**Kick-off: beginner's aerobatic FPV quadcopter**

A hobby retail chain wants a small quadcopter, flown through video goggles, for people learning freestyle. It will sell under the chain's own label. The chain reopens our price every year and charges returns back to us, so this is a cheap product that owners must be able to repair. Plan for 6,000 a year.

**Flight**
- Standard 3.5-inch T-mount propellers, 4 N of thrust from each rotor. Full throttle comes in bursts of up to 2 s.
- The chain's battery: 14.8 V, 850 mAh, 89 g, XT30 plug, held by two 10 mm straps. It is sold separately.
- Payload 114 g: that battery and a 25 g action camera.
- Under 250 g with the battery, and if possible with the action camera too.
- Hover on 58 W, for at least 9 minutes on 80% of the charge.

**Fit**
- With propellers turning, within 240 x 205 mm. Without the battery, at most 65 mm high. It goes in the chain's carry case.
- Takes a standard 19 mm analogue camera with M2 side threads, adjustable from level to at least 50 degrees up.
- Analogue video at 5.8 GHz, up to 600 mW; radio control at 2.4 GHz. Owners may later fit a digital transmitter with a 20 x 20 mm M2 pattern.

**Use**
- Outdoors in dry weather, over grass and concrete, with frequent crashes.
- Damage at one rotor must be repairable with a hex key and a soldering iron, leaving the electronics in place.
- Visible at dusk, and findable in long grass.
- Recognisable from the side as a character of its own.

**Making it**
We have injection and rubber presses, lathes, mills, sheet-metal and routing cells, printers and a circuit-board line. Suppliers cover castings, windings, magnets, bearings, cable, plating and fasteners.

**Design reasoning**

**What the flight figures demand**

With its battery the craft may weigh 250 g, and the battery takes 89 g. I budget 135.4 g for the rest, 224.4 g together. Four rotors at 4 N lift 16 N against 2.2 N of weight, about 7 to 1. At that thrust the 114 g payload presses on its seat with about 7.5 N.

In hover each rotor gives 0.55 N. The ideal power over an 88.9 mm disc is 3.3 W, so 13 W for four. If a third of the electrical power reaches the air, hover takes 40 W, plus about 5 W for video and electronics. The 58 W limit is therefore reasonable.

The harder load is the ground. At 10 m/s the craft carries 0.5 x 0.224 x 10² = 11 J. No light frame absorbs that in one member, so I decide what breaks and make it easy to change.

**Keeping the propellers out of the body**

The blades turn between the deck and the top plate, so the body must fit between the left and right discs. A square layout with the same 156 mm motor diagonal leaves 21 mm there, and a 19 mm camera between two 2 mm plates needs 23 mm. Stretching the square until the gap suits would lengthen each arm by about 10 mm and nearly halve its stiffness.

I turn the arms to 53.4 degrees off the long axis instead. The motors stand 125 mm apart across and 93 mm along. That leaves 36 mm between left and right discs, and 4 mm between front and rear. The swept plan is 182 x 214 mm.

**Four loose arms, one shape**

A one-piece frame saves screws, but one broken arm scraps it, and a cross nests badly on a sheet. I clamp four identical arms between a lower plate and a deck; two are turned over.

Each arm has one short screw of its own and shares one long screw with the electronics stack. The long screw sits in an open slot. With the short screw out, and the long one and the shared centre screw slackened, the arm slides out sideways.

The arm is 8.4 x 3.5 mm and stands 48.7 mm free from plate edge to motor axis. The sums leave out its wider root.
- Stiffness: 3 x 22,000 x 30 / 48.7³ = 17 N/mm, so full thrust bends it 0.24 mm.
- Breaking load at the motor: 415 MPa x 17.15 mm³ / 48.7 mm = 146 N, after storing 0.6 J.

**Glass-epoxy or carbon**

Carbon sheet would make the arms more than twice as stiff and save roughly 7 g over the frame. Glass-epoxy costs far less, comes in the sheet our board line already routes, does not screen the 2.4 GHz antenna, and cannot short a chafed motor wire. A moulded glass-filled nylon frame would be under half as stiff at the same section.

I choose glass-epoxy: 3.5 mm arms, 2 mm deck and side plates, 1.6 mm lower and top plates. Routing asks for rounded inside corners, and for cutter reliefs wherever a square tab must seat.

**A nose that carries the camera**

Two side plates stand 19 mm apart, the camera's width, and tabs join them to the lower and top plates. Three cross standoffs tie them. Cut as an ape's head, they give the craft its character without another part.

Two M2 screws clamp the camera, and friction holds its angle. The upper cross standoff stops it at level and at 63 degrees.

**Motors**

The motor constant is 3,600 rpm/V, or 60 / (2π x 3,600) = 2.65 mN m per ampere. I estimate 11 A at 36,000 rpm for 4 N, which is 0.029 N m, and 12 A at the 38,000 rpm of full throttle. The winding can hold 0.024 N m continuously and 0.04 N m at peak, so full throttle is for bursts. Direct drive needs no reducer.

A complete bought motor would be simpler. I buy the wound stator, magnets and bearings, and turn the base, bell cap, flux ring and shaft here, so that a bent bell can be sold as a spare. A clip under the lower bearing takes the thrust; with it off, the bell pulls out by hand. This choice still needs costing. Because the clip needs a small screwdriver, complete motors are sold as spares beside the bells, though they cost the owner more.

**Electronics, wires and antennas**

A four-in-one speed controller and a flight controller stack on 20 x 20 mm holes, each on silicone grommets. Separate controllers on the arms would be lost with the arms.

Three phase wires per motor run through a light board on the arm. Its LEDs feed from the phases, so no extra supply wire is needed. Two battery leads rise through a soft guide at the front of the top plate. The camera's wires keep slack for the whole tilt.

The video transmitter hangs under the rear of the top plate, and its antenna leans back 21 degrees in a soft tail mount. The receiver sits under the camera. A buzzer helps find the craft.

**Holding the battery**

The battery lies on top, clear of the blades, 4.5 mm above their hubs. The top plate has two waists for the straps. The rear strap has to pass through the 1.4 mm between plate and transmitter; the chain must tell us its thickness. A knurled rubber pad stops the battery sliding; it is 1.5 mm thick, so the 1.3 mm screw heads stay below its surface.

**Processes for the small parts**

Standoffs are turned aluminium. The tail mount, nose bumper and lead guide are moulded in TPU; at 18,000 pieces a year printing is too slow. Each mould needs a slide. The pad is pressed, because its mould gives the knurl directly.

Camera, transmitter, receiver, antenna, propellers, plugs and fasteners are bought. Every frame screw is M2.

**Assembly and repair**

Press nuts go into the deck, then the arms are clamped. Standoffs, motors and light boards follow, then receiver and stack. The nose is built on one side plate, slid in and closed with the other. The tail mount follows, then the top plate with its transmitter already plugged in, and last the antenna and propellers.

A tape wound flat needs a blade, so each ends in a folded tab, 5 mm long, that fingers can peel. To change an arm, the owner peels off both tapes, unscrews the motor and lifts it off with its light board, still wired. Then one screw comes out, two are slackened, and the arm slides free. A new motor needs three solder joints. Spare arms and motors come with fresh tape.

**Check against the brief**

- T-mount propellers: met, by two M2 threads 5 mm apart and a 1.5 mm pilot.
- Thrust, 4 N a rotor: to be tested.
- Two-second bursts: the motors draw 48 A together through a 30 A plug. The flight controller throttles back after 2 s. Plug heating is to be tested.
- Payload, 114 g: not yet met. The strength suffices, as the top plate sees about 14 MPa of the sheet's 415, but the action camera needs a base of its own. The top plate has a press nut for it; the chain has to name the camera, and the base's shape and its room beside battery and leads have to be worked out.
- Under 250 g with battery: expected, to be weighed. The budget gives 224 g and the heavier estimate that follows gives 228 g, which leaves 22 g for straps, feet and the buzzer's cell. With the action camera it is 249.4 g before the straps and the camera's base, so that wish is probably missed. A piece-by-piece estimate puts the dry craft nearer 139 g, which would make that 253 g. To be weighed. Even carbon sheet, at far higher cost, would then leave only 4 g for straps, base and the buzzer's cell: will the chain give up this wish?
- Hover at 58 W: to be tested. At that power, 12.6 Wh x 0.8 / 58 W gives 10.4 minutes.
- Size: met, 214 x 182 mm of 240 x 205, and 56 mm high of 65, to the antenna's tip.
- Camera tilt: met, 0 to 63 degrees where 50 are asked.
- Video at 600 mW: the module is rated for it; its cooling is to be tested.
- Digital transmitter: met for the screw holes, by a second 20 x 20 mm pattern in the deck's tail. The room round them is to be tried with a real board.
- Repair at one rotor: met. The electronics stay in place, the tapes peel off by hand, and a new arm or a complete motor needs only the hex key and the soldering iron. Changing a bell alone also takes a small screwdriver.
- Crashes, and the range of the 2.4 GHz link: to be tested.
- Dusk visibility: to be tested. The lights go out when the motors stop.
- Findable in long grass: not yet met, because the buzzer is silent if the battery comes off. It must become a buzzer with its own small cell that sounds when the supply fails, and a button to hush it after an ordinary unplugging. Its weight has to be worked out, and its room too, since the deck's tail is kept free for a digital transmitter; how far it carries is to be tested.
- Recognisable shape: for the buyer to judge.
- Low price: not costed.

Weak spots still open:
- With about 13 g at its tip, an arm rings near 180 Hz. Hover is about 220 Hz, so low throttle passes through resonance. What reaches the gyro has to be measured, and the arm stiffened if filtering can't cope.
- The lens stands above the side plates' edge when tilted up. The plates' brow must grow to shield it.
- The boards rely on propeller wash at high throttle. The speed controller's heat at 48 A has to be worked out, and a heat sink added if needed.
- On the ground the craft rests on its rear motor screws. Concrete can wear the sockets that a repair needs, so the rear arms need feet, which aren't in the model yet.

**Still silent in the grass, still no base for the action camera**

The model that follows has neither the buzzer with its own cell nor the action camera's base. Both hold up the release, as do the rear arms' feet and the higher brow; the chain's answer on weight doesn't.

design.py (build123d, millimetres) builds the pieces and their assembly, and ends with product, the parts list, where each made piece names the folder of its shop programs. Its other words: bodies: what moves as one, the first standing still; joins: how the copies of a body hold; joints: a tree, each at 0 in the pose drawn; holds_by: the pair that keeps a setting, or hand, or load; stops: copies that meet at the end of a range; cables: drawn only; order: each copy with the way it comes from, and how far; show: about six seconds of the product at work; carries: the load of its use; yearly: how many are made in a year; spec: the ratings, loads, sizes and flows of such a product; drives: what moves each axis; tools: tool points with their payload; balances: it walks, flies, swims or balances; tolerances: datums, sizes and fits that matter, by piece. Part 1 of 2:

FILE: design.py
"""3.5-inch analog FPV freestyle quadcopter. The nose points to -x, the craft's left side to -y."""
from math import atan2, cos, degrees, dist, hypot, radians, sin, sqrt, tan

from build123d import *


# ---- Layout
ARM_REACH = 78  # centre to motor axis
ARM_ANGLE = 53.4  # off the long axis
LOWER_T, ARM_T, DECK_T, TOP_T, SIDE_T, PAD_T = 1.6, 3.5, 2, 1.6, 2, 1.5
ARM_Z = 6.5
LOWER_Z = ARM_Z - LOWER_T
DECK_Z = ARM_Z + ARM_T
DECK_TOP = DECK_Z + DECK_T
TOP_Z = 30
PAD_Z = TOP_Z + TOP_T
CAGE_W = 19  # micro camera standard
CORNERS = [(1, 1), (-1, 1), (1, -1), (-1, -1)]  # rotors 1 to 4
SIDES = (-1, 1)

# ---- Fasteners
M2, M2_PITCH, M2_CLEAR = 2, 0.4, 2.2
SCREW_LENGTHS = (4, 6, 7, 8, 22)  # the arm clamp's M2x8 fill their nuts and end 1.5 under the speed controller
HEAD_D, HEAD_H, HEAD_KEY = 3.5, 1.3, 1.3  # ISO 7380 button head
PRESS_NUT_D, PRESS_NUT_H, PRESS_HOLE, PRESS_KNURL, PRESS_SHANK = 4, 0.8, 3, 3.1, 1.4  # the knurl's teeth cut their own seats in the laminate; drawn plain
NUT_AF, NUT_H = 4, 1.6
STANDOFF_D, STANDOFF_TAP, STANDOFF_DRILL = 3.6, 5.5, 7  # tapped and drilled depths

# ---- Hole patterns
STACK = 10  # half of the 20 x 20 flight stack standard
CLAMP_U = 24  # arm screw, along the arm
FRONT_POST, REAR_POST = (-18.5, 11.2), (54.3, 9.4)
ACTION_HOLE = (-19.5, 0)  # action camera base
VTX_HOLES = [(18.4, -7.4), (18.4, 7.4), (47, 0)]
TAIL_PATTERN_X = 34  # centre of a second 20 x 20 pattern, for a digital transmitter
CROSS_TOP, CROSS_NOSE, CROSS_CHIN = (-37, 36.8), (-57.2, 16.2), (-45.2, 4.2)  # x, z
CAMERA_PIVOT, CAMERA_TILT, CAMERA_TILT_MOST = (-40.3, 25.8), 18, 63  # the most tilt
LOWER_TABS, TOP_TAB, TAB_L, TAB_PLAY, RELIEF_R = (-37, -30), -25.2, 4, 0.2, 0.5

# ---- Frame outlines
LOBE_R, WAIST_R, NOSE_X, DECK_FRONT_X = 5.3, 8, -40.3, -13.5
ARM_W, ARM_ROOT_GAP, ARM_CENTRE_HOLE = 8.4, 0.1, 4.8
GUIDE_FRONT, GUIDE_BACK, GUIDE_NECK, GUIDE_W = -30.9, -23.5, 7.4, 9.4
GUIDE_BARB = 0.4  # a side, at the mouth of the top plate's notch

# ---- Motor 1504, 9 teeth and 12 poles; heights from the arm's face
BOLT_CIRCLE, FOOT_D, FOOT_H, BASE_HUB_D = 9, 4, 3.5, 8  # 9 mm four-hole motor standard
TUBE_D, SEAT_D, LAND_D, SEAT_LEAD = 6.9, 6.4, 4.2, 0.15
STATOR_D, STATOR_H, STATOR_Z, TEETH, TOOTH_W, YOKE_D = 15, 4, 6.6, 9, 1.5, 8.6
TUBE_H = STATOR_Z + STATOR_H
BEARING_D, BEARING_W, INNER_RING_D = 5, 2.5, 2.9  # MR52ZZ
BALL_CIRCLE, BALL_D, BALL_PLAY = 3.4, 0.8, 0.05  # the row of balls, drawn as a ring that runs clear in its raceway
BEARING_SEAT_D = BEARING_D - 0.01  # N7, so that the bearing keeps its play; land, shim and the shaft's collar hold it both ways
BELL_D, RING_Z, CAP_FLANGE_Z, CAP_TOP, PROP_SEAT_Z = 18.6, 5.2, 12.7, 13.3, 13.6
RING_WALL = 0.8  # carries half a pole's flux at about 1.6 T
CAP_FLOOR_Z, CAP_BOSS_Z, CAP_BOSS_D, CAP_CHAMFER, SKIRT_BORE = 11.8, 11.4, 8.6, 0.3, 15.4  # underside
WINDOWS, WINDOW_IN, WINDOW_OUT, WINDOW_R = 6, 4.7, 7.6, 0.9
POLES, MAGNET_W, MAGNET_T, MAGNET_H, GLUE_GAP = 12, 3, 0.8, 5, 0.05
MAGNET_TOP = STATOR_Z + (STATOR_H + MAGNET_H) / 2
PRESS_FIT, PRESS_LEAD = 0.02, 0.15  # shaft in cap, and cap in flux ring
RING_BORE = BELL_D - 2 * RING_WALL
CAP_SPIGOT_D = RING_BORE + PRESS_FIT
COMB_H, COMB_SLOT, COMB_D = 0.8, MAGNET_W + GLUE_GAP, RING_BORE - 0.1  # the cap's teeth between the magnets
SHAFT_D, SHAFT_COLLAR_D, PILOT_D, PILOT_L, SHAFT_END = 2, 2.8, 1.5, 4.4, -1.5
JOURNAL_D = SHAFT_D - 0.01  # h6, a slip fit in the bearings: the bell drops in, and pulls out by hand with its clip off
SHIM_T, CLIP_T, GROOVE_D, GROOVE_W, END_PLAY = 0.2, 0.4, 1.5, 0.5, 0.1  # DIN 6799 size 1.5
GROOVE_Z = -SHIM_T - CLIP_T - END_PLAY

# ---- Propeller 3.5 x 2 x 3
PROP_D, HUB_D, HUB_H, HUB_BORE, HUB_HOLE, PROP_SCREWS = 88.9, 10, 5, 1.5, M2_CLEAR, 5  # T-mount standard; the bore is a push fit on the pilot
BLADE_EDGE, BLADE_CAMBER, HUB_DRAFT = 0.2, 0.03, 0.6
AEROFOIL = {0: 0, 0.02: 0.39, 0.08: 0.72, 0.18: 0.93, 0.3: 1, 0.5: 0.88, 0.75: 0.53, 1: 0}  # share of the thickness along the chord, NACA four-digit
BLADE = [  # radius, leading edge ahead, trailing edge behind, middle height, rise, thickness
    (3.5, 2.9, 2.9, 2.6, 3.6, 2.2), (7, 3.6, 4.1, 2.35, 4.1, 1.8), (12, 4.2, 5.3, 2, 4.8, 1.4), (18, 4.1, 5.3, 2.3, 4.1, 1.15),
    (26, 3.4, 4.9, 2.9, 2.6, 0.9), (34, 2.1, 4.5, 3.3, 1.6, 0.7), (40, 0.9, 4.2, 3.6, 1.0, 0.55), (45, -0.4, 4, 3.8, 0.7, 0.45)]
TIP_R = 3  # rounded leading corner
ROTOR_ANGLES = [-44, 82, 105, 71]
ROTOR_HANDS = [-1, 1, 1, -1]  # 1: anticlockwise from above; diagonal pairs turn alike, so that the craft can yaw; the rear pair sits as it must to fly
THRUST = 4  # N a rotor at full throttle

# ---- Flight stack
BOARD_T, BOARD_HOLE, GROMMET_D, GROMMET_LIP = 1.6, 3, 4.4, 1.6  # the lips are squeezed from 1.9
GROMMET_H = BOARD_T + 2 * GROMMET_LIP
ESC_Z = DECK_TOP + PRESS_NUT_H + GROMMET_LIP
SPACER_Z = ESC_Z + BOARD_T + GROMMET_LIP
FC_Z = SPACER_Z + NUT_H + GROMMET_LIP
STACK_TOP = FC_Z + BOARD_T + GROMMET_LIP
ESC_L, ESC_W, ESC_TOOTH, ESC_TAB_X, ESC_TAB_W = 13.5, 14.6, 16, 18, 7  # half sizes
MOTOR_PADS, MOTOR_PAD_Y = (2, 6, 10), 14.4
BATTERY_PAD, CAP_LEAD_X, CAP_LEAD_PITCH, CAP_LEAD_HOLE = (-15.7, 4.6), -16.2, 3.5, 0.8
FC_L, FC_W, FC_EAR, FC_ROW_W = 15, 12.6, 13, 8.3  # half sizes
FC_PAD_PITCH, FC_CORNER, FC_BITE_D, FC_BITE_PITCH = 2, 2, 0.5, 0.8
FC_ROWS = {  # x of each row of solder pads, and its nets from right to left
    13.7: ["VBAT", "S1", "S2", "S3", "S4", "CRT", "GND"],
    11.5: ["+5V", "GND", "CAM", "S5", "VTX", "GND", "VBAT"],
    9.3: ["S6", "VBUS", "USB_DM", "USB_DP", "GND", "USER", "+5V"],
    -11.3: ["RGB", "BUZZ", "GND", "+5V", "SBUS", "+3V3", "SCL", "SDA"],
    -13.7: ["RX2", "TX2", "GND", "+5V", "RX1", "TX1", "GND", "+5V"]}
SH_PITCH, SH_OUT, SH_H, STACK_PLUG_X = 1, 2, 2.8, ESC_TAB_X - 0.5  # JST SH plugs, as far as they stand out of their sockets
CAPACITOR_D, CAPACITOR_L, CAPACITOR_X, CAPACITOR_Z = 8, 11.5, -ESC_TAB_X - 0.3, 12.6
STAKING_L, STAKING_W, STAKING_H = 3.8, 6.4, 4.2

# ---- Arm lights, along the arm
LIGHT_FROM, LIGHT_TO, LIGHT_W, LIGHT_T = 31, 64, 7.6, 0.8
LIGHT_PADS, PHASE_PITCH = (33, 62), 2.3
LED_U, LED_PITCH, LED_V = 40.2, 4.6, 1.7
TAPE_T, WIRE_D = 0.2, 1.5  # 24 AWG silicone wire
TAPE_TAB_L, TAPE_TAB_W = 5, 9  # the tape's folded end, for fingers to peel
# place, half width, bottom, shoulder, half width of the crown, top
INNER_TAPE = [(27, 5.32, LOWER_Z, 12.8, 4.9, 13.7), (29.5, 5.32, LOWER_Z, 12.6, 4.2, 13.6), (34.5, 4.45, ARM_Z, 11.2, 3.2, 12.4), (37.5, 4.22, ARM_Z, 10.7, 3, 11.3)]
OUTER_TAPE = [(56.5, 4.22, ARM_Z, 10.7, 3, 11.3), (60.5, 4.22, ARM_Z, 11, 3.2, 12.4), (66, 4.22, ARM_Z, 10.8, 2.8, 12.3)]

# ---- Soft mounts, radio and camera
MAST, MAST_LEAN = (62.6, 38.5), 21  # x, z of the tail mount's mouth
COLLAR_D, COLLAR_H, MAST_D, MAST_BORE, WING_Y, WING_D, WING_BORE, WING_DROP = 6, 6, 7, 4.5, 5, 4.2, 1.6, 3
SOFT_GRIP, COLLAR_LEAD = 0.1, 0.4  # a side, where TPU grips, and its lead-in
COLLAR_BORE = round(STANDOFF_D - 2 * SOFT_GRIP, 1)
SLIT_W = 1  # wide enough for the mould's blade
BUMPER_W, BUMPER_NOTCH_W, BUMPER_NOTCH_Z = 24, 14, 7.4
DIPOLE, DIPOLE_D = (-46.4, 8.6), 1.6  # the bumper's empty eyes, for a receiver with a T antenna
GUIDE_LIP, GUIDE_CROWN, LEAD_X, LEAD_D = 1.5, 2.2, -27.2, 2.3
GUIDE_RELIEF = 0.6  # the guide's lower lip stands back from the camera's swing
CAMERA_H, CAMERA_DEPTH, LENS_D, LENS_REACH = 18.4, 8, 12, 11.8
CAMERA_LEAD, CAMERA_SLEEVE = (5.8, -4), (2.4, 4, 1.8)  # y, z on the camera's back
VTX_FROM, VTX_TO, VTX_W, VTX_T, VTX_COAX = 15.5, 50, 20, 1, (47, 4.3)
ANTENNA_SUNK, ANTENNA_L, WHIP_L = 9, 13.8, 5  # inside and outside the tail mount
VTX_Z = TOP_Z - NUT_H - VTX_T
RECEIVER_X, RECEIVER, TOWER, TOWER_AT = -35.4, (9.6, 11, 3), (3.2, 3.2, 4), (-2.8, 2.5)  # with its own ceramic antenna
BUZZER, BUZZER_D, BUZZER_H = (-26.5, 17), 9, 4
PLUG_AT, PLUG_HEADING, PLUG_RISE, PLUG_L, PLUG_PITCH = (-58.4, 14.6, 48), 169, 9, 11.5, 5  # XT30
KNURL_PITCH, KNURL_PIT, KNURL_DEPTH = 1.9, 0.8, 0.3

UP = (Align.CENTER, Align.CENTER, Align.MIN)
DOWN = (Align.CENTER, Align.CENTER, Align.MAX)


# ---- Geometry helpers
def on_arm(u, v=0, sx=1, sy=1):
    """x, y of a point u along an arm and v across it, toward the craft's waist."""
    c, s = cos(radians(ARM_ANGLE)), sin(radians(ARM_ANGLE))
    return sx * (u * c - v * s), sy * (u * s + v * c)


def in_arm(x, y):
    """The reverse of on_arm."""
    c, s = cos(radians(ARM_ANGLE)), sin(radians(ARM_ANGLE))
    return x * c + y * s, y * c - x * s


def flank_at(y, v):
    """The point at that y on a line that runs v beside the arm's axis."""
    return on_arm((y - v * cos(radians(ARM_ANGLE))) / sin(radians(ARM_ANGLE)), v)


def on_mast(s, y=0):
    """A point s above the tail mount's mouth, along the antenna."""
    return MAST[0] + s * sin(radians(MAST_LEAN)), y, MAST[1] + s * cos(radians(MAST_LEAN))


def both_sides(half):
    """A half outline of (x, y, radius) and its mirror image."""
    return half + [(x, -y, r) for x, y, r in reversed(half) if y]


def pair(x, y):
    return [(x, side * y) for side in SIDES]


def outline(corners):
    """A face through corners (x, y, radius)."""
    with BuildSketch() as sketch:
        with BuildLine():
            FilletPolyline([c[:2] for c in corners], radius=[c[2] for c in corners], close=True)
        make_face()
    face = sketch.face()
    return face if face.normal_at().Z > 0 else -face


def stroke(points, width):
    """A routed slot along a polyline."""
    with BuildSketch() as sketch:
        for a, b in zip(points, points[1:]):
            SlotCenterPoint(((a[0] + b[0]) / 2, (a[1] + b[1]) / 2), b, width)
    return sketch.sketch


def tab_slot(length, width):
    """A slot for a tab, with a relief for the cutter in each corner."""
    with BuildSketch() as sketch:
        Rectangle(length + TAB_PLAY, width + TAB_PLAY)
        with GridLocations(length + TAB_PLAY - RELIEF_R, width + TAB_PLAY - RELIEF_R, 2, 2):
            Circle(RELIEF_R)
    return sketch.sketch


def flipped(corners):
    return [(x, -y, r) for x, y, r in corners]


STACK_HOLES = [(sx * STACK, sy * STACK) for sx, sy in CORNERS]
CLAMP_HOLES = [on_arm(CLAMP_U, 0, sx, sy) for sx, sy in CORNERS] + [(0, 0)]
MOTOR_HOLES = [(BOLT_CIRCLE / 2 * cos(radians(a)), BOLT_CIRCLE / 2 * sin(radians(a))) for a in (45, 135, 225, 315)]
PROP_HOLES = pair(0, PROP_SCREWS / 2)
LOBE_TIP = CLAMP_U + LOBE_R
LOBES = [  # from the front lobe over the waist to the rear lobe
    (*on_arm(LOBE_TIP, -LOBE_R, -1), 5), (*on_arm(LOBE_TIP, LOBE_R, -1), 5), (0, LOBE_R / cos(radians(ARM_ANGLE)), WAIST_R),
    (*on_arm(LOBE_TIP, LOBE_R), 5), (*on_arm(LOBE_TIP, -LOBE_R), 5)]
ROOT_HEEL = flank_at(9.3, -LOBE_R)
TOP_WINDOWS = [  # in top plate and grip pad alike
    [(22.8, 2.3, 0.5), (24, 4.5, 0.5), (42, 4, 0.5), (43.2, 2.3, 0.5)],
    [(11.8, 2, 0.5), (11.8, 4.4, 0.5), (20.5, 3.9, 0.5), (21.3, 2.4, 0.5)]]
CHIN = [(-40.5, 3, 3), (-44.5, 1.3, 2), (-47.2, 2.6, 1.5), (-48.3, 6.2, 0.6), (-43.3, 6.6, 1)]


def guide_notch(grip=0):
    """One flank of the notch that holds the lead guide, from its floor to its mouth."""
    y = GUIDE_NECK / 2 + grip
    return [(GUIDE_BACK, y, 1), (GUIDE_FRONT + 1.7, y, 1), (GUIDE_FRONT + 1, y - GUIDE_BARB, 0.5), (GUIDE_FRONT, y - GUIDE_BARB, 0.5)]


# ---- Frame
def make_lower_plate():
    cheek, tab = CAGE_W / 2, CAGE_W / 2 + SIDE_T
    tabs = [corner for x in LOWER_TABS for corner in ((x - TAB_L / 2, cheek, 0), (x - TAB_L / 2, tab, 0.3), (x + TAB_L / 2, tab, 0.3), (x + TAB_L / 2, cheek, 0))]
    heel = flank_at(14, -LOBE_R)
    half = [(NOSE_X, cheek, 0.5), *tabs, (-22.3, cheek, 0.9), (-21.8, 14, 2.5), (-heel[0], heel[1], 1), *LOBES, (*ROOT_HEEL, 3)]
    with BuildPart() as plate:
        with BuildSketch():
            add(outline(both_sides(half)))
            with Locations([(x + end * (TAB_L + RELIEF_R) / 2, side * (cheek + RELIEF_R / 2)) for x in LOWER_TABS for end in SIDES for side in SIDES]):
                Circle(RELIEF_R, mode=Mode.SUBTRACT)  # cutter reliefs at the tabs' roots
            with Locations(STACK_HOLES + CLAMP_HOLES + pair(*FRONT_POST)):
                Circle(M2_CLEAR / 2, mode=Mode.SUBTRACT)
            for side in SIDES:
                add(outline([(side * 4, 0, 0.9), (side * 10.5, 4, 0.9), (side * 10.5, -4, 0.9)]), mode=Mode.SUBTRACT)
        extrude(amount=LOWER_T)
    return plate.part


def make_arm():
    """Along x from the craft's centre. The four roots butt against each other; with its short screw out, an arm slides sideways off the slackened stack screw."""
    w, m, gap = ARM_W / 2, ARM_REACH, ARM_ROOT_GAP / 2
    waist, half = 14.3, M2_CLEAR / 2
    slot = [(STACK + half, gap, 0.5), (STACK + half, STACK + half, 1), (STACK - half, STACK + half, 1), (STACK - half, gap, 0.5)]
    root = [(ROOT_HEEL[0], ROOT_HEEL[1], 3), (ROOT_HEEL[0], gap, 0.5), *slot, (2.8, gap, 0.3), (gap, 2.8, 0.3), (gap, waist, 0.3), (*flank_at(waist, LOBE_R), 6.5)]
    flank = [(LOBE_TIP, LOBE_R, 10), (35, w, 10), (m - 7.5, w, 4), (m - 3.6, 6.4, 2.6), (m, 4.6, 1.6), (m + 3.4, 6.1, 2.5)]
    fork = [(m + 11.5, 5.3, 1.5), (m + 14.3, 2.3, 0.8), (m + 7, 1.4, 1), (m + 7, -1.2, 1), (m + 11.3, -2.9, 0.8), (m + 8.6, -5.7, 1.5)]
    with BuildPart() as arm:
        with BuildSketch():
            add(outline([(*in_arm(x, y), r) for x, y, r in root] + flank + fork + flipped(flank)[::-1]))
            with Locations([(CLAMP_U, 0)] + [(m + x, y) for x, y in MOTOR_HOLES]):
                Circle(M2_CLEAR / 2, mode=Mode.SUBTRACT)
            with Locations((m, 0)):
                Circle(ARM_CENTRE_HOLE / 2, mode=Mode.SUBTRACT)  # room for the shaft's clip
        extrude(amount=ARM_T)
    return arm.part


def make_deck_plate():
    half = [(DECK_FRONT_X, ROOT_HEEL[1], 3), *LOBES, (*flank_at(13.3, -LOBE_R), 1.5), (40.5, 11.4, 2), (43.5, 12.8, 2), (57.2, 11.8, 2.6), (57.2, 6.3, 2), (53, 4, 2.5)]
    with BuildPart() as deck:
        with BuildSketch():
            add(outline(both_sides(half)))
            with Locations(STACK_HOLES + CLAMP_HOLES):
                Circle(PRESS_HOLE / 2, mode=Mode.SUBTRACT)
            with Locations(pair(*REAR_POST) + [(TAIL_PATTERN_X + x, y) for x, y in STACK_HOLES]):
                Circle(M2_CLEAR / 2, mode=Mode.SUBTRACT)
            slot = [(18, 4, 0.9), (18, 6.6, 0.9), (40, 6.4, 0.9), (44, 4, 0.9)]
            add([outline(slot), outline(flipped(slot))], mode=Mode.SUBTRACT)
        extrude(amount=DECK_T)
    return deck.part


def make_top_plate():
    """The pack's straps go round its two waists, and pass under it."""
    inner, outer = CAGE_W / 2 - TAB_PLAY, CAGE_W / 2 + SIDE_T + TAB_PLAY
    half = [*guide_notch(), (GUIDE_FRONT, inner, 0.3), (-29.7, inner, 0.5), (-29.7, outer, 0.5), (GUIDE_FRONT, outer, 0.3),
            (GUIDE_FRONT, 13.4, 0.6), (-28, 14.6, 2), (-13, 13.4, 2), (-10, 11.9, 2), (3, 11.5, 2), (6, 12.9, 2), (12.3, 12.7, 2), (14.8, 11, 2), (41, 10.3, 2), (44, 12.3, 2),
            (57.2, 11.7, 2.6), (57.2, 6.4, 1.5), (52.7, 3.8, 1.5)]
    windows = TOP_WINDOWS + [[(-8.3, 2.6, 0.5), (-5, 5.7, 0.8), (-2, 5.7, 0.8), (-0.8, 4.4, 0.8), (5.5, 4.2, 0.5), (5.5, 2.6, 0.5)],
                             [(-14.8, 3, 0.6), (-14.8, 8.7, 0.9), (-12.8, 8.7, 0.9), (-12, 3, 0.6)]]
    with BuildPart() as plate:
        with BuildSketch():
            add(outline(both_sides(half)))
            add([outline(w) for window in windows for w in (window, flipped(window))], mode=Mode.SUBTRACT)
            with Locations(pair(TOP_TAB, (CAGE_W + SIDE_T) / 2)):
                add(tab_slot(TAB_L, SIDE_T), mode=Mode.SUBTRACT)
            with Locations(pair(*FRONT_POST) + pair(*REAR_POST) + pair(STACK, STACK) + VTX_HOLES):
                Circle(M2_CLEAR / 2, mode=Mode.SUBTRACT)
            with Locations(ACTION_HOLE):
                Circle(PRESS_HOLE / 2, mode=Mode.SUBTRACT)
        extrude(amount=TOP_T)
    return plate.part


def make_side_plate():
    """An ape's head in profile; its x and y are the craft's x and z."""
    front, back = TOP_TAB - TAB_L / 2, TOP_TAB + TAB_L / 2
    head = [(-43.3, 11.2, 2), (-47, 15.3, 2), (-50.7, 15.3, 3), (-55, 12, 2), (-58.8, 12.6, 2), (-60.9, 17.2, 2), (-54.3, 22, 1.5), (-53.6, 28, 2), (-45, 33.3, 3), (-42, 34.4, 1.5),
            (-39.8, 38.9, 1.5), (-35.4, 41.5, 1.5), (-32.3, 40, 1.2), (-32.8, 33.5, 2), (-30.6, TOP_Z, 0.9), (front, TOP_Z, 0), (front, PAD_Z, 0.3), (back, PAD_Z, 0.3), (back, TOP_Z, 0),
            (-21.2, TOP_Z, 0.5), (-22.1, 23, 6), (-21, 15, 6), (-22.6, 8, 4), (-26.3, 2, 1), (-31, 3.3, 10)]
    slots = [([(-49.7, 24.2), (-49.4, 25.7), (-45.3, 28.5)], 1.3), ([(-47, 21.3), (-46, 20.2), (-42, 20.1)], 1.3), ([(-38.8, 29.2), (-35, 28.8), (-30.6, 24.2)], 1.3),
             ([(-35, 28.8), (-34.2, 22.8), (-36, 21.3)], 1.3), ([(-27, 21), (-24.5, 14.3), (-26.8, 12)], 1.5), ([(-42.4, 24.7), CAMERA_PIVOT], M2_CLEAR)]
    with BuildPart() as plate:
        with BuildSketch():
            add(outline(CHIN + head))
            add([stroke(points, width) for points, width in slots], mode=Mode.SUBTRACT)
            add(outline([(-41.5, 13.4, 0.5), (-35, 13.4, 1), (-30.7, 19.8, 0.5), (-30.2, 11, 0.8), (-32, 9.6, 0.6), (-35, 11.6, 1)]), mode=Mode.SUBTRACT)
            with Locations([(x, LOWER_Z + LOWER_T / 2) for x in LOWER_TABS]):
                add(tab_slot(TAB_L, LOWER_T), mode=Mode.SUBTRACT)
            with Locations([(TOP_TAB + end * (TAB_L + RELIEF_R) / 2, TOP_Z + RELIEF_R / 2) for end in SIDES]):
                Circle(RELIEF_R, mode=Mode.SUBTRACT)  # cutter reliefs
            with Locations(CROSS_TOP, CROSS_NOSE, CROSS_CHIN):
                Circle(M2_CLEAR / 2, mode=Mode.SUBTRACT)
        extrude(amount=SIDE_T)
    return plate.part


def make_standoff(length):
    with BuildPart() as post:
        Cylinder(STANDOFF_D / 2, length, align=UP)
        chamfer(post.edges().filter_by(GeomType.CIRCLE), 0.2)
        Cylinder(M2 / 2, STANDOFF_TAP, align=UP, mode=Mode.SUBTRACT)
        Cylinder((M2 - M2_PITCH) / 2, STANDOFF_DRILL, align=UP, mode=Mode.SUBTRACT)
        with Locations((0, 0, length)):
            Cylinder(M2 / 2, STANDOFF_TAP, align=DOWN, mode=Mode.SUBTRACT)
            Cylinder((M2 - M2_PITCH) / 2, STANDOFF_DRILL, align=DOWN, mode=Mode.SUBTRACT)
    return post.part


FRONT_STANDOFF_L, REAR_STANDOFF_L = TOP_Z - ARM_Z, TOP_Z - DECK_TOP


def make_front_standoff():
    return make_standoff(FRONT_STANDOFF_L)


def make_rear_standoff():
    return make_standoff(REAR_STANDOFF_L)


def make_cross_standoff():
    return make_standoff(CAGE_W)


def make_grip_pad():
    half = [(10.5, 0, 0.5), (6.5, 2.4, 0.5), (6.5, 4.2, 0.5), (-0.8, 4.4, 0.8), (-2, 5.7, 0.8), (-5, 5.7, 0.8), (-8, 2.5, 0.5), (-12, 2.5, 0.5), (-12.8, 8.7, 0.9), (-14.8, 8.7, 0.9),
            (-14.8, 3, 0.5), (-18, 3, 0.5), (-19.8, 5.2, 0.5), (-18.6, 8.5, 0.5), (-16.2, 10, 0.8), (-16.2, 12.3, 0.5), (-12, 12.3, 0.5), (-9.5, 10.5, 0.5), (24.5, 9.3, 0.5), (26, 8, 0.5),
            (34.5, 7.8, 0.5), (36, 8.7, 0.5), (41.5, 8.4, 0.5), (48, 0, 0.5)]
    with BuildPart() as pad:
        with BuildSketch() as plan:
            add(outline(both_sides(half)))
            add([outline(w) for window in TOP_WINDOWS for w in (window, flipped(window))], mode=Mode.SUBTRACT)
            with Locations(pair(STACK, STACK) + VTX_HOLES):
                Circle(HEAD_D / 2 + 0.5, mode=Mode.SUBTRACT)
        extrude(amount=PAD_T)
        face, step = plan.face(), KNURL_PITCH / 2
        rim = [tuple(edge @ (k / (1 + int(4 * edge.length))))[:2] for edge in face.edges() for k in range(2 + int(4 * edge.length))]
        grid = [(i * step, j * step) for i in range(-20, 50) for j in range(-13, 14) if (i + j) % 2 == 0]
        with Locations([(*p, PAD_T) for p in grid if min(dist(p, q) for q in rim) > KNURL_PIT and face.is_inside(p)]):
            Box(KNURL_PIT, KNURL_PIT, 2 * KNURL_DEPTH, rotation=(0, 0, 45), mode=Mode.SUBTRACT)
    return pad.part


# ---- Soft mounts, in the craft's coordinates
def mast_plane(s):
    return Plane(on_mast(s), x_dir=(cos(radians(MAST_LEAN)), 0, -sin(radians(MAST_LEAN))), z_dir=(sin(radians(MAST_LEAN)), 0, cos(radians(MAST_LEAN))))


def mast_bores(start, length):
    """The antenna's bore with its slit, and the two bores for aerial tubes."""
    with BuildPart() as bores:
        with BuildSketch(mast_plane(start)):
            Circle(MAST_BORE / 2)
            with Locations(pair(0, WING_Y)):
                Circle(WING_BORE / 2)
        extrude(amount=length)
        with BuildSketch(mast_plane(-7)):
            Rectangle(MAST_D / 2 + 0.2, SLIT_W, align=(Align.MAX, Align.CENTER))
        extrude(amount=start + length + 7)
    return bores.part


def collar_bore(length):
    """Up from the collar's underside, with a lead-in for the standoff."""
    r = COLLAR_BORE / 2
    return revolved([(0, 0), (r + COLLAR_LEAD, 0), (r, COLLAR_LEAD), (r, length), (0, length)])


def make_tail_mount():
    x, y = REAR_POST
    bottom = TOP_Z - COLLAR_H
    with BuildPart() as mount:
        with BuildSketch(mast_plane(0)):
            RectangleRounded(MAST_D, MAST_D + 0.6, 2.2)
        extrude(amount=-20)
        with BuildSketch(mast_plane(-WING_DROP)):
            RectangleRounded(WING_D, 2 * WING_Y + 4.4, 1)
        extrude(amount=-17)
        split(bisect_by=Plane.XY.offset(bottom))
        with BuildSketch(Plane.XY.offset(bottom)):
            with Locations((x, 0)):
                SlotCenterToCenter(2 * y, COLLAR_D, rotation=90)
        extrude(amount=COLLAR_H)
        with BuildSketch(Plane.XY.offset(TOP_Z)):
            add(outline(both_sides([(52.9, 3.6, 1.3), (57.2, 6.1, 0), (59, 6.1, 0)])))  # fills the top plate's notch
        extrude(amount=TOP_T)
        add(mast_bores(-20, 21), mode=Mode.SUBTRACT)
        with Locations([(*p, bottom) for p in pair(x, y)]):
            add(collar_bore(COLLAR_H), mode=Mode.SUBTRACT)
    return mount.part


def make_nose_bumper():
    profile = [(-46.8, 0, 0.8), (-41.5, 0, 1), (-40.4, 2, 0.4), (-41.2, 6.6, 1), (-44, 10.8, 1), (-48.6, 10.8, 1), (-50.6, 6.6, 1.5)]
    with BuildPart() as bumper:
        with BuildSketch(Plane.XZ):
            add(outline(profile))
            with Locations(CROSS_CHIN):
                Circle(STANDOFF_D / 2 - SOFT_GRIP, mode=Mode.SUBTRACT)
            with Locations(DIPOLE):
                Circle(DIPOLE_D / 2 - SOFT_GRIP, mode=Mode.SUBTRACT)
        extrude(amount=BUMPER_W / 2, both=True)
        pocket = [(-38, 2.9, 0), (-40.5, 2.8, 3), (-44.5, 1.1, 2), (-47.4, 2.4, 1.5), (-48.6, 6.4, 0.6), (-43.5, 6.8, 0.8), (-43.5, 12, 0), (-38, 12, 0)]  # takes the side plate's chin
        for side in SIDES:
            with BuildSketch(Plane.XZ.offset(side * CAGE_W / 2)):
                add(outline(pocket))
            extrude(amount=side * BUMPER_W, mode=Mode.SUBTRACT)
        with Locations((CROSS_CHIN[0], 0, BUMPER_NOTCH_Z)):
            Box(20, BUMPER_NOTCH_W, 10, align=UP, mode=Mode.SUBTRACT)
    return bumper.part


def lead_passage(bottom, height):
    with BuildPart() as passage:
        with BuildSketch(Plane.XY.offset(bottom)):
            with Locations((LEAD_X, 0)):
                RectangleRounded(4, 2 * LEAD_D + 0.4, 1.1)
                Rectangle(LEAD_X - GUIDE_FRONT + 0.5, SLIT_W, align=(Align.MAX, Align.CENTER))
        extrude(amount=height)
    return passage.part


def make_lead_guide():
    bottom = TOP_Z - GUIDE_LIP
    lip, crown = ([(GUIDE_BACK + more, GUIDE_W / 2, radius), (GUIDE_FRONT + relief, GUIDE_W / 2, 1)] for more, radius, relief in ((1.2, 1, GUIDE_RELIEF), (1.5, 2, 0)))
    with BuildPart() as guide:
        for z, height, half in ((bottom, GUIDE_LIP, lip), (TOP_Z, TOP_T, guide_notch(SOFT_GRIP)), (PAD_Z, GUIDE_CROWN, crown)):
            with BuildSketch(Plane.XY.offset(z)):
                add(outline(both_sides(half)))
            extrude(amount=height)
        add(lead_passage(bottom, 10), mode=Mode.SUBTRACT)
    return guide.part


# ---- Motor
def revolved(profile):
    """A solid of revolution about z through points (radius, z)."""
    with BuildPart() as part:
        with BuildSketch(Plane.XZ):
            with BuildLine():
                Polyline(profile, close=True)
            make_face()
        revolve(axis=Axis.Z)
    return part.part


def ring(outside, inside, height):
    with BuildPart() as part:
        Cylinder(outside / 2, height, align=UP)
        Cylinder(inside / 2, height, align=UP, mode=Mode.SUBTRACT)
    return part.part


def make_motor_base():
    seat, land, lead = BEARING_SEAT_D / 2, LAND_D / 2, SEAT_LEAD
    with BuildPart() as base:
        with BuildSketch() as feet:
            Circle(BASE_HUB_D / 2)
            for angle in (45, 135):
                SlotCenterToCenter(BOLT_CIRCLE, FOOT_D, rotation=angle)
            fillet(feet.vertices().filter_by(lambda v: abs(hypot(v.X, v.Y) - BASE_HUB_D / 2) < 0.01 and abs(v.X * v.Y) > 0.01), 1.3)
        extrude(amount=FOOT_H)
        add(revolved([(0, 0), (TUBE_D / 2, 0), (TUBE_D / 2, STATOR_Z), (SEAT_D / 2, STATOR_Z), (SEAT_D / 2, TUBE_H - lead), (SEAT_D / 2 - lead, TUBE_H), (0, TUBE_H)]))
        add(revolved([(0, 0), (seat + lead, 0), (seat, lead), (seat, BEARING_W), (land, BEARING_W), (land, TUBE_H - BEARING_W), (seat, TUBE_H - BEARING_W),
                      (seat, TUBE_H - lead), (seat + lead, TUBE_H), (0, TUBE_H)]), mode=Mode.SUBTRACT)
        with Locations(MOTOR_HOLES):
            Cylinder(M2 / 2, FOOT_H, align=UP, mode=Mode.SUBTRACT)
    return base.part


def make_stator_core():
    with BuildPart() as core:
        with BuildSketch(Plane.XY.offset(STATOR_Z)):
            Circle(STATOR_D / 2)
            Circle(STATOR_D / 2 - 0.6, mode=Mode.SUBTRACT)
            with PolarLocations(STATOR_D / 2, TEETH, 180 / TEETH):
                Rectangle(2, 1.2, mode=Mode.SUBTRACT)  # slot mouths
            with PolarLocations(STATOR_D / 2 - 1.9, TEETH):
                Rectangle(3.2, TOOTH_W)
            Circle(YOKE_D / 2)
            Circle((SEAT_D + GLUE_GAP) / 2, mode=Mode.SUBTRACT)
        extrude(amount=STATOR_H)
    return core.part


def make_stator_windings():
    inner, length, build = 4.5, 2.1, 0.8
    with BuildPart() as coils:
        with BuildSketch(Plane.YZ.offset(inner)):
            with Locations((0, STATOR_Z + STATOR_H / 2)):
                RectangleRounded(TOOTH_W + 2 * build, STATOR_H + 2 * build, build + 0.2)
                Rectangle(TOOTH_W, STATOR_H, mode=Mode.SUBTRACT)
        coil = extrude(amount=length, mode=Mode.PRIVATE)
        with PolarLocations(0, TEETH):
            add(coil)
        with Locations((0, 0, STATOR_Z - 1.2)):
            add(ring(2 * inner + 1.6, 2 * inner - 0.6, 0.6))  # crossovers and star point
    return coils.part


def make_bearing_outer():
    with BuildPart() as outer:
        add(ring(BEARING_D, INNER_RING_D + 0.1, BEARING_W))  # one ring with its balls and shields
        with Locations((0, 0, BEARING_W / 2)):
            Torus(BALL_CIRCLE / 2, BALL_D / 2)
    return outer.part


def make_bearing_inner():
    with BuildPart() as inner:
        add(ring(INNER_RING_D, SHAFT_D, BEARING_W))
        with Locations((0, 0, BEARING_W / 2)):
            Torus(BALL_CIRCLE / 2, BALL_D / 2 + BALL_PLAY, mode=Mode.SUBTRACT)
    return inner.part


def make_shaft():
    """The cap is pressed down to the collar; collar and groove alone set the end play."""
    r, collar, seat, top = JOURNAL_D / 2, SHAFT_COLLAR_D / 2, (SHAFT_D + PRESS_FIT) / 2, PROP_SEAT_Z + PILOT_L
    return revolved([(0, SHAFT_END), (r - 0.2, SHAFT_END), (r, SHAFT_END + 0.2), (r, GROOVE_Z), (GROOVE_D / 2, GROOVE_Z), (GROOVE_D / 2, GROOVE_Z + GROOVE_W), (r, GROOVE_Z + GROOVE_W),
                     (r, TUBE_H), (collar, TUBE_H), (collar, MAGNET_TOP), (seat, MAGNET_TOP), (seat, PROP_SEAT_Z - 0.3), (PILOT_D / 2, PROP_SEAT_Z - 0.05),
                     (PILOT_D / 2, top - 0.2), (PILOT_D / 2 - 0.2, top), (0, top)])


def make_shim():
    return ring(INNER_RING_D, SHAFT_D + 0.05, SHIM_T)


def make_clip():
    with BuildPart() as clip:
        with BuildSketch():
            Circle(2)
            Circle(GROOVE_D / 2, mode=Mode.SUBTRACT)
            Polygon((0, -0.6), (2.2, -0.9), (2.2, 0.9), (0, 0.6), align=None, mode=Mode.SUBTRACT)
        extrude(amount=CLIP_T)
    return clip.part


def make_bell_cap():
    """Its skirt centres the flux ring; the magnets stand against the skirt's end, between its teeth."""
    r, spigot, comb, skirt, boss, nose, bore = (d / 2 for d in (BELL_D, CAP_SPIGOT_D, COMB_D, SKIRT_BORE, CAP_BOSS_D, SHAFT_COLLAR_D, SHAFT_D))
    tips = MAGNET_TOP - COMB_H
    with BuildPart() as cap:
        add(revolved([(bore, MAGNET_TOP + PRESS_LEAD), (bore + PRESS_LEAD, MAGNET_TOP), (nose, MAGNET_TOP), (nose, CAP_BOSS_Z), (boss, CAP_BOSS_Z), (boss, CAP_FLOOR_Z), (skirt, CAP_FLOOR_Z),
                      (skirt, tips), (comb, tips), (comb, MAGNET_TOP), (spigot, MAGNET_TOP), (spigot, CAP_FLANGE_Z), (r, CAP_FLANGE_Z), (r, CAP_TOP - CAP_CHAMFER), (r - CAP_CHAMFER, CAP_TOP),
                      (boss, CAP_TOP), (boss, PROP_SEAT_Z), (bore, PROP_SEAT_Z)]))
        with BuildSketch(Plane.XY.offset(tips)):
            with PolarLocations(skirt, POLES):
                Rectangle(3, COMB_SLOT)
        extrude(amount=COMB_H, mode=Mode.SUBTRACT)
        with BuildSketch():
            with PolarLocations(0, WINDOWS):
                add(outline(both_sides([(WINDOW_IN, 1.1, WINDOW_R), (WINDOW_OUT - 0.5, 2.6, WINDOW_R), (WINDOW_OUT + 0.1, 0, 4)])))
            with Locations(PROP_HOLES):
                Circle(M2 / 2)
        extrude(amount=PROP_SEAT_Z, mode=Mode.SUBTRACT)
    return cap.part


def make_flux_ring():
    r, bore, height = BELL_D / 2, RING_BORE / 2, CAP_FLANGE_Z - RING_Z
    return revolved([(bore, 0), (r, 0), (r, height), (bore + PRESS_LEAD, height), (bore, height - 2 * PRESS_LEAD)])


def make_magnet():
    outside = (RING_BORE - GLUE_GAP) / 2
    with BuildPart() as magnet:
        with BuildSketch(Plane.XY.offset(MAGNET_TOP)):
            Circle(outside)
            Circle(outside - MAGNET_T, mode=Mode.SUBTRACT)
            Rectangle(outside + 1, MAGNET_W, align=(Align.MIN, Align.CENTER), mode=Mode.INTERSECT)
        extrude(amount=-MAGNET_H)
    return magnet.part


# ---- Propellers
def blade_points(row, hand, side=0):
    """From a section's leading edge to its trailing edge: along its back (side 1), its camber line (0) or its face (-1)."""
    radius, ahead, behind, middle, rise, thickness = row
    chord = ahead + behind
    return [Vector(radius, hand * (ahead - t * chord), middle + rise * (0.5 - t) + 4 * BLADE_CAMBER * chord * t * (1 - t) + side * (BLADE_EDGE + share * (thickness - BLADE_EDGE)) / 2)
            for t, share in AEROFOIL.items()]


def blade_curve(points, backward=False):
    steps = [sqrt(t) for t in AEROFOIL]
    return Edge.make_spline(points, parameters=[1 - u for u in steps[::-1]] if backward else steps)


def blade_section(row, hand):
    back, face = blade_points(row, hand, 1), blade_points(row, hand, -1)
    return Wire([blade_curve(back), Edge.make_line(back[-1], face[-1]), blade_curve(face[::-1], True), Edge.make_line(face[0], back[0])])


def make_propeller(hand):
    tip, draft = PROP_D / 2, HUB_H * tan(radians(HUB_DRAFT))
    with BuildPart() as blade:
        add(Solid.make_loft([blade_section(row, hand) for row in BLADE]))
        with BuildSketch():
            add(outline([(0, -9 * hand, 0), (tip - 0.2, -9 * hand, 0), (tip - 0.2, -3.9 * hand, 0), (tip + 0.3, -0.6 * hand, TIP_R), (tip - 6, 3 * hand, 0), (tip - 6, 9 * hand, 0), (0, 9 * hand, 0)]))
        extrude(amount=2 * HUB_H, both=True, mode=Mode.INTERSECT)
    with BuildPart() as propeller:
        Cone(HUB_D / 2, HUB_D / 2 - draft, HUB_H, align=UP, rotation=(0, 0, 60))
        with PolarLocations(0, 3):
            add(blade.part)
        Cylinder(HUB_BORE / 2, HUB_H, align=UP, mode=Mode.SUBTRACT)
        with Locations(PROP_HOLES):
            Cone(HUB_HOLE / 2 + draft, HUB_HOLE / 2, HUB_H, align=UP, mode=Mode.SUBTRACT)
    return propeller.part


def make_propeller_cw():
    return make_propeller(-1)


def make_propeller_ccw():
    return make_propeller(1)


# ---- Circuit boards, bare
def make_speed_controller():
    teeth = [corner for x in sorted(side * x for x in MOTOR_PADS for side in SIDES)
             for corner in ((x - 1.45, ESC_W, 0.5), (x - 1.45, ESC_TOOTH, 0.5), (x + 1.45, ESC_TOOTH, 0.5), (x + 1.45, ESC_W, 0.5))]
    end = [(ESC_TAB_X, ESC_TAB_W, 1), (ESC_L, ESC_TAB_W, 1), (ESC_L, ESC_W, 1.4)]
    with BuildPart() as board:
        with BuildSketch():
            add(outline(both_sides([(-x, y, r) for x, y, r in end] + teeth + end[::-1])))
            with Locations(STACK_HOLES):
                Circle(BOARD_HOLE / 2, mode=Mode.SUBTRACT)
            with Locations(pair(CAP_LEAD_X, CAP_LEAD_PITCH / 2)):
                Circle(CAP_LEAD_HOLE / 2, mode=Mode.SUBTRACT)
        extrude(amount=BOARD_T)
    return board.part


def make_flight_controller():
    """Its corners keep the perforation where the ears for the larger stack pattern broke off."""
    quarter = [(FC_L, FC_ROW_W, 0.8), (FC_EAR, FC_ROW_W, 0.6), (FC_EAR, FC_W - FC_CORNER, 0), (FC_EAR - FC_CORNER, FC_W, 0)]
    steps = [FC_CORNER / 2 + k * FC_BITE_PITCH * cos(radians(45)) for k in (-1, 0, 1)]
    with BuildPart() as board:
        with BuildSketch():
            add(outline(both_sides([(-x, y, r) for x, y, r in quarter] + quarter[::-1])))
            with Locations([(sx * (FC_EAR - step), sy * (FC_W - FC_CORNER + step)) for sx, sy in CORNERS for step in steps]):
                Circle(FC_BITE_D / 2, mode=Mode.SUBTRACT)
            with Locations(STACK_HOLES):
                Circle(BOARD_HOLE / 2, mode=Mode.SUBTRACT)
        extrude(amount=BOARD_T)
    return board.part


def make_light_board():
    """Along x from the craft's centre, as the arm."""
    with BuildPart() as board:
        with BuildSketch():
            with Locations(((LIGHT_FROM + LIGHT_TO) / 2, 0)):
                RectangleRounded(LIGHT_TO - LIGHT_FROM, LIGHT_W, 0.6)
        extrude(amount=LIGHT_T)
    return board.part


# ---- Bought pieces
def make_screw(length):
    with BuildPart() as screw:
        with BuildSketch(Plane.XZ):
            with BuildLine():
                Polyline((1, HEAD_H), (0, HEAD_H), (0, -length), (M2 / 2 - 0.2, -length), (M2 / 2, 0.2 - length), (M2 / 2, 0), (HEAD_D / 2, 0), (HEAD_D / 2, 0.25))
                RadiusArc((HEAD_D / 2, 0.25), (1, HEAD_H), -1.6)
            make_face()
        revolve(axis=Axis.Z)
        with BuildSketch(Plane.XY.offset(HEAD_H)):
            RegularPolygon(HEAD_KEY / 2, 6, major_radius=False)
        extrude(amount=-0.9, mode=Mode.SUBTRACT)
    return screw.part


def make_press_nut():
    return revolved([(M2 / 2, -PRESS_SHANK), (PRESS_KNURL / 2 - 0.15, -PRESS_SHANK), (PRESS_KNURL / 2, 0.15 - PRESS_SHANK), (PRESS_KNURL / 2, 0), (PRESS_NUT_D / 2, 0),
                     (PRESS_NUT_D / 2, PRESS_NUT_H - 0.15), (PRESS_NUT_D / 2 - 0.15, PRESS_NUT_H), (M2 / 2, PRESS_NUT_H)])


def make_nylon_nut(height=NUT_H):
    with BuildPart() as nut:
        with BuildSketch():
            RegularPolygon(NUT_AF / 2, 6, major_radius=False)
            Circle(M2 / 2, mode=Mode.SUBTRACT)
        extrude(amount=height)
    return nut.part


def make_grommet():
    r, neck, lip = GROMMET_D / 2, BOARD_HOLE / 2, GROMMET_LIP
    return revolved([(M2 / 2, 0), (r - 0.4, 0), (r, 0.4), (r, lip), (neck, lip), (neck, lip + BOARD_T), (r, lip + BOARD_T), (r, GROMMET_H - 0.4), (r - 0.4, GROMMET_H), (M2 / 2, GROMMET_H)])


def make_tape(rows):
    """Cloth tape wound round the arm, its light board and the wires, its end folded into a tab."""
    def sections(more):
        return [Plane.YZ.offset(u) * outline([(y, z, r) for z, y, r in both_sides([(bottom - more, w + more, more + 0.02), (shoulder + more / 2, w + more, 0.3 + more), (top + more, crown + more / 2, 0.6 + more)])])
                for u, w, bottom, shoulder, crown, top in rows]
    with BuildPart() as tape:
        loft(sections(TAPE_T), ruled=True)
        with Locations(((rows[0][0] + rows[-1][0]) / 2, 0, ARM_Z + ARM_T / 2)):
            Box(TAPE_TAB_W, rows[0][1] + TAPE_T + TAPE_TAB_L, 2 * TAPE_T, align=(Align.CENTER, Align.MIN, Align.CENTER))  # its inner part is cut away below
        loft(sections(0), ruled=True, mode=Mode.SUBTRACT)
    return tape.part


def make_camera():
    """About its pivot, looking along -x."""
    with BuildPart() as camera:
        with BuildSketch(Plane.YZ):
            RectangleRounded(CAGE_W, CAMERA_H, 2)
        extrude(amount=CAMERA_DEPTH / 2, both=True)
        chamfer(camera.faces().sort_by(Axis.X)[0].edges(), 1.6)
        r = LENS_D / 2
        with Locations(Rot(0, -90, 0)):
            add(revolved([(0, 0), (r, 0), (r, LENS_REACH - 0.4), (r - 0.4, LENS_REACH), (r - 1.2, LENS_REACH), (r - 1.5, LENS_REACH - 0.5), (r - 2, LENS_REACH - 0.5),
                          (r - 2.4, LENS_REACH - 1.5), (0, LENS_REACH - 1.5)]))
        for side in SIDES:
            with Locations(Plane.XZ.offset(side * CAGE_W / 2)):
                Cylinder(M2 / 2, 6, mode=Mode.SUBTRACT)
    return camera.part


def make_camera_lens():
    with BuildPart() as lens:
        with BuildSketch(Plane.XY):
            with BuildLine():
                Polyline((0.3 - LENS_REACH, 0), (1.5 - LENS_REACH, 0), (1.5 - LENS_REACH, 3.5), (1.3 - LENS_REACH, 3.5))
                RadiusArc((1.3 - LENS_REACH, 3.5), (0.3 - LENS_REACH, 0), -6.7)
            make_face()
        revolve(axis=Axis.X)
    return lens.part


def make_camera_sleeve():
    """Grips the three wires where they leave the potting."""
    length, width, height = CAMERA_SLEEVE
    with BuildPart() as sleeve:
        with BuildSketch(Plane.YZ.offset(CAMERA_DEPTH / 2)):
            with Locations(CAMERA_LEAD):
                SlotOverall(width, height)
                SlotOverall(width - 1, height - 1, mode=Mode.SUBTRACT)
        extrude(amount=length)
    return sleeve.part


def make_transmitter():
    with BuildPart() as board:
        with BuildSketch():
            add(outline(both_sides([(VTX_FROM, VTX_W / 2, 2), (43, VTX_W / 2, 1), (VTX_TO, 6, 1.5)])))
            with Locations(VTX_HOLES):
                Circle(M2_CLEAR / 2, mode=Mode.SUBTRACT)
        extrude(amount=VTX_T)
        with Locations((VTX_FROM, 0, 0)):
            Box(4.2, 6, 2.9, align=(Align.MIN, Align.CENTER, Align.MAX))  # JST SH four-pin socket, its mouth at the board's front edge
        with Locations(VTX_COAX):
            Cylinder(1, 1.4, align=DOWN)  # U.FL socket
    return board.part


def make_transmitter_shield():
    with BuildPart() as can:
        with BuildSketch():
            with Locations((32.5, 0)):
                RectangleRounded(21, 16, 0.8)
        extrude(amount=-2)
        offset(amount=-0.2, openings=can.faces().sort_by(Axis.Z)[-1])
    return can.part


def make_transmitter_spreader():
    with BuildPart() as foil:
        with Locations((32.5, 0, VTX_T)):
            Box(21, 14, 0.2, align=UP)
    return foil.part


def make_video_antenna():
    """A sleeve dipole under heat-shrink; z = 0 at the tail mount's mouth."""
    r = MAST_BORE / 2 + SOFT_GRIP
    return revolved([(0, -ANTENNA_SUNK), (r - 0.5, -ANTENNA_SUNK), (r, 0.5 - ANTENNA_SUNK), (r, 5.3), (1.6, 7), (1.6, ANTENNA_L), (0, ANTENNA_L)])

def make_antenna_whip():
    with BuildPart() as whip:
        with Locations((0, 0, ANTENNA_L)):
            Cylinder(0.3, WHIP_L, align=UP)
    return whip.part


def make_receiver_antenna():
    with BuildPart() as tower:
        with Locations((*TOWER_AT, RECEIVER[2])):
            Box(*TOWER, align=UP)
    return tower.part


def make_receiver():
    with BuildPart() as receiver:
        Box(*RECEIVER, align=UP)
        fillet(receiver.edges().filter_by(Axis.X), 0.8)
    return receiver.part


def make_buzzer():
    with BuildPart() as buzzer:
        Cylinder(BUZZER_D / 2, BUZZER_H, align=UP)
        with Locations((0, 0, BUZZER_H)):
            Cylinder(0.8, 1, align=DOWN, mode=Mode.SUBTRACT)
    return buzzer.part


def make_capacitor():
    """Carried by the speed controller, clear of the frame, its leads bent up into the board; in the craft's coordinates."""
    with BuildPart() as capacitor:
        with BuildSketch(Plane.YZ.offset(CAPACITOR_X)):
            with Locations((0, CAPACITOR_Z)):
                Circle(CAPACITOR_D / 2)
        extrude(amount=-CAPACITOR_L)
        fillet(capacitor.edges().filter_by(GeomType.CIRCLE), 0.5)
        for side in SIDES:
            y = side * CAP_LEAD_PITCH / 2
            with BuildLine() as lead:
                FilletPolyline((CAPACITOR_X - 1, y, CAPACITOR_Z), (CAP_LEAD_X, y, CAPACITOR_Z), (CAP_LEAD_X, y, ESC_Z + BOARD_T + 0.6), radius=1)
            with BuildSketch(Plane((CAPACITOR_X - 1, y, CAPACITOR_Z), z_dir=(1, 0, 0))):
                Circle(0.3)
            sweep(path=lead.line)
    return capacitor.part


def make_staking():
    """A fillet of epoxy between the capacitor's end and the board's underside, which buries both leads."""
    with BuildPart() as bead:
        with BuildSketch(Plane.XZ):
            add(outline([(CAPACITOR_X, ESC_Z, 0), (CAPACITOR_X, ESC_Z - STAKING_H, 0), (CAPACITOR_X + STAKING_L, ESC_Z - 0.6 * STAKING_H, 2), (CAPACITOR_X + STAKING_L, ESC_Z, 0)]))
        extrude(amount=STAKING_W / 2, both=True)
        add(make_capacitor(), mode=Mode.SUBTRACT)
    return bead.part


def make_signal_plug(pins):
    """JST SH; its wires leave toward +x."""
    with BuildPart() as plug:
        Box(SH_OUT, (pins + 1) * SH_PITCH, SH_H, align=(Align.MIN, Align.CENTER, Align.MIN))
        chamfer(plug.edges().filter_by(Axis.X), 0.3)
    return plug.part


def make_plug():
    """XT30 male housing; its mouth looks along +x."""
    section = [(-5.1, -2.6, 0.6), (3.6, -2.6, 0.8), (5.1, -1.1, 0.8), (5.1, 1.1, 0.8), (3.6, 2.6, 0.8), (-5.1, 2.6, 0.6)]
    with BuildPart() as plug:
        with BuildSketch(Plane.YZ):
            add(outline(section))
        extrude(amount=PLUG_L)
        with BuildSketch(Plane.YZ):
            add(outline(section))
            offset(amount=0.25)
        extrude(amount=0.9)  # finger rim
        with Locations([(2.5, side * 5.1, 0) for side in SIDES]):
            Box(3.2, 0.7, 6, mode=Mode.SUBTRACT)  # finger waist
        with BuildSketch(Plane.YZ.offset(PLUG_L)):
            add(outline(section))
            offset(amount=-0.55)
        extrude(amount=-7, mode=Mode.SUBTRACT)
        with BuildSketch(Plane.YZ):
            with Locations((PLUG_PITCH / 2, 0), (-PLUG_PITCH / 2, 0)):
                Circle(1)
        extrude(amount=PLUG_L, mode=Mode.SUBTRACT)
    return plug.part


def make_plug_pin():
    with BuildPart() as pin:
        with BuildSketch(Plane.YZ.offset(-2.5)):
            Circle(1)
        extrude(amount=PLUG_L + 1.5)
        fillet(pin.edges().sort_by(Axis.X)[-1], 0.6)
    return pin.part


def make_plug_sleeve():
    with BuildPart() as sleeve:
        with Locations(Rot(0, -90, 0)):
            add(revolved([(1, 0), (1.7, 0), (1.7, 3), (1.45, 5.5), (LEAD_D / 2, 5.5), (LEAD_D / 2, 2.5), (1, 2.5)]))
    return sleeve.part


# ---- Places
def at(points, z):
    return [Pos(x, y, z) for x, y in points]


def from_below(points, z):
    return [Pos(x, y, z) * Rot(180, 0, 0) for x, y in points]


def across(point, y):
    """At (x, z) on the cage, with z pointing outward on the side of y."""
    return Pos(point[0], y, point[1]) * Rot(-90 if y > 0 else 90, 0, 0)


HEADINGS = [degrees(atan2(*on_arm(1, 0, sx, sy)[::-1])) for sx, sy in CORNERS]
ALONG_ARMS = [Rot(0, 0, heading) for heading in HEADINGS]
ARMS = [turn * (Pos(0, 0, ARM_Z) if sx * sy > 0 else Pos(0, 0, DECK_Z) * Rot(180, 0, 0)) for turn, (sx, sy) in zip(ALONG_ARMS, CORNERS)]
MOTOR_AXES = [on_arm(ARM_REACH, 0, sx, sy) for sx, sy in CORNERS]
STATORS = [turn * Pos(ARM_REACH, 0, DECK_Z) for turn in ALONG_ARMS]
ROTORS = [Pos(x, y, DECK_Z) * Rot(0, 0, angle) for (x, y), angle in zip(MOTOR_AXES, ROTOR_ANGLES)]
BEARING_SEATS = (0, TUBE_H - BEARING_W)
CAMERA = Pos(CAMERA_PIVOT[0], 0, CAMERA_PIVOT[1]) * Rot(0, CAMERA_TILT, 0)
PLUG = Pos(*PLUG_AT) * Rot(0, 0, PLUG_HEADING) * Rot(0, -PLUG_RISE, 0)
PLUG_POLES = [PLUG * Pos(0, side * PLUG_PITCH / 2, 0) for side in SIDES]
CROSSES = (CROSS_TOP, CROSS_NOSE, CROSS_CHIN)
CAGE_OUT = CAGE_W / 2 + SIDE_T

if __name__ == "__main__":
    screw4, screw6, screw7, screw8, screw22 = (make_screw(length) for length in SCREW_LENGTHS)
    arm, side_plate, press_nut, nut, grommet, magnet = make_arm(), make_side_plate(), make_press_nut(), make_nylon_nut(), make_grommet(), make_magnet()
    front_post, rear_post, cross_post, tall_nut = make_front_standoff(), make_rear_standoff(), make_cross_standoff(), make_nylon_nut(TOP_Z - STACK_TOP)
    base, core, windings, outer, inner = make_motor_base(), make_stator_core(), make_stator_windings(), make_bearing_outer(), make_bearing_inner()
    shaft, shim, clip, cap, flux_ring = make_shaft(), make_shim(), make_clip(), make_bell_cap(), make_flux_ring()
    cw, ccw, light, inner_tape, outer_tape = make_propeller_cw(), make_propeller_ccw(), make_light_board(), make_tape(INNER_TAPE), make_tape(OUTER_TAPE)
    pin, sleeve = make_plug_pin(), make_plug_sleeve()
    assembly = Compound(children=[
        Pos(0, 0, LOWER_Z) * make_lower_plate(),  # Lower plate-1
        *[place * arm for place in ARMS],  # Arm
        Pos(0, 0, DECK_Z) * make_deck_plate(),  # Deck plate-1
        Pos(0, 0, TOP_Z) * make_top_plate(),  # Top plate-1
        *[Pos(0, y, 0) * Rot(90, 0, 0) * side_plate for y in (-CAGE_W / 2, CAGE_OUT)],  # Side plate
        *[place * front_post for place in at(pair(*FRONT_POST), ARM_Z)],  # Front standoff
        *[place * rear_post for place in at(pair(*REAR_POST), DECK_TOP)],  # Rear standoff
        *[Pos(x, CAGE_W / 2, z) * Rot(90, 0, 0) * cross_post for x, z in CROSSES],  # Cross standoff
        *[place * press_nut for place in at(CLAMP_HOLES + STACK_HOLES, DECK_TOP) + from_below([ACTION_HOLE], TOP_Z)],  # Press nut
        Pos(0, 0, PAD_Z) * make_grip_pad(),  # Grip pad-1
        Pos() * make_tail_mount(),  # Tail mount-1
        Pos() * make_nose_bumper(),  # Nose bumper-1
        Pos() * make_lead_guide(),  # Lead guide-1
        *[place * base for place in STATORS],  # Motor base
        *[place * core for place in STATORS],  # Stator core
        *[place * windings for place in STATORS],  # Stator windings
        *[place * Pos(0, 0, z) * outer for place in STATORS for z in BEARING_SEATS],  # Bearing outer ring
        *[place * Pos(0, 0, z) * inner for place in ROTORS for z in BEARING_SEATS],  # Bearing inner ring
        *[place * shaft for place in ROTORS],  # Motor shaft
        *[place * Pos(0, 0, -SHIM_T) * shim for place in ROTORS],  # Shim
        *[place * Pos(0, 0, -SHIM_T - CLIP_T) * clip for place in ROTORS],  # Shaft clip
        *[place * cap for place in ROTORS],  # Bell cap
        *[place * Pos(0, 0, RING_Z) * flux_ring for place in ROTORS],  # Rotor flux ring
        *[place * Rot(0, 0, k * 360 / POLES) * magnet for place in ROTORS for k in range(POLES)],  # Rotor magnet
        *[place * Pos(0, 0, PROP_SEAT_Z) * cw for place, hand in zip(ROTORS, ROTOR_HANDS) if hand < 0],  # Propeller CW
        *[place * Pos(0, 0, PROP_SEAT_Z) * ccw for place, hand in zip(ROTORS, ROTOR_HANDS) if hand > 0],  # Propeller CCW
        Pos(0, 0, ESC_Z) * make_speed_controller(),  # Speed controller-1
        Pos(0, 0, FC_Z) * make_flight_controller(),  # Flight controller-1
        *[place * grommet for z in (ESC_Z, FC_Z) for place in at(STACK_HOLES, z - GROMMET_LIP)],  # Grommet
        *[place * nut for place in at(STACK_HOLES, SPACER_Z) + at(pair(-STACK, STACK), STACK_TOP) + at(VTX_HOLES, VTX_Z + VTX_T)],  # Nylon nut
        *[place * nut for place in at(VTX_HOLES, VTX_Z - NUT_H)],  # White nylon nut
        *[place * tall_nut for place in at(pair(STACK, STACK), STACK_TOP)],  # Nylon standoff
        Pos() * make_capacitor(),  # Capacitor-1
        Pos() * make_staking(),  # Capacitor staking-1
        Pos(STACK_PLUG_X, 0, ESC_Z + BOARD_T) * make_signal_plug(7),  # Stack plug-1
        *[turn * Pos(0, 0, DECK_Z) * light for turn in ALONG_ARMS],  # Light board
        *[turn * inner_tape for turn in ALONG_ARMS],  # Inner tape
        *[turn * outer_tape for turn in ALONG_ARMS],  # Outer tape
        CAMERA * make_camera(),  # Camera-1
        CAMERA * make_camera_lens(),  # Camera lens-1
        CAMERA * make_camera_sleeve(),  # Camera lead sleeve-1
        Pos(0, 0, VTX_Z) * make_transmitter(),  # Video transmitter-1
        Pos(0, 0, VTX_Z) * make_transmitter_shield(),  # Transmitter shield-1
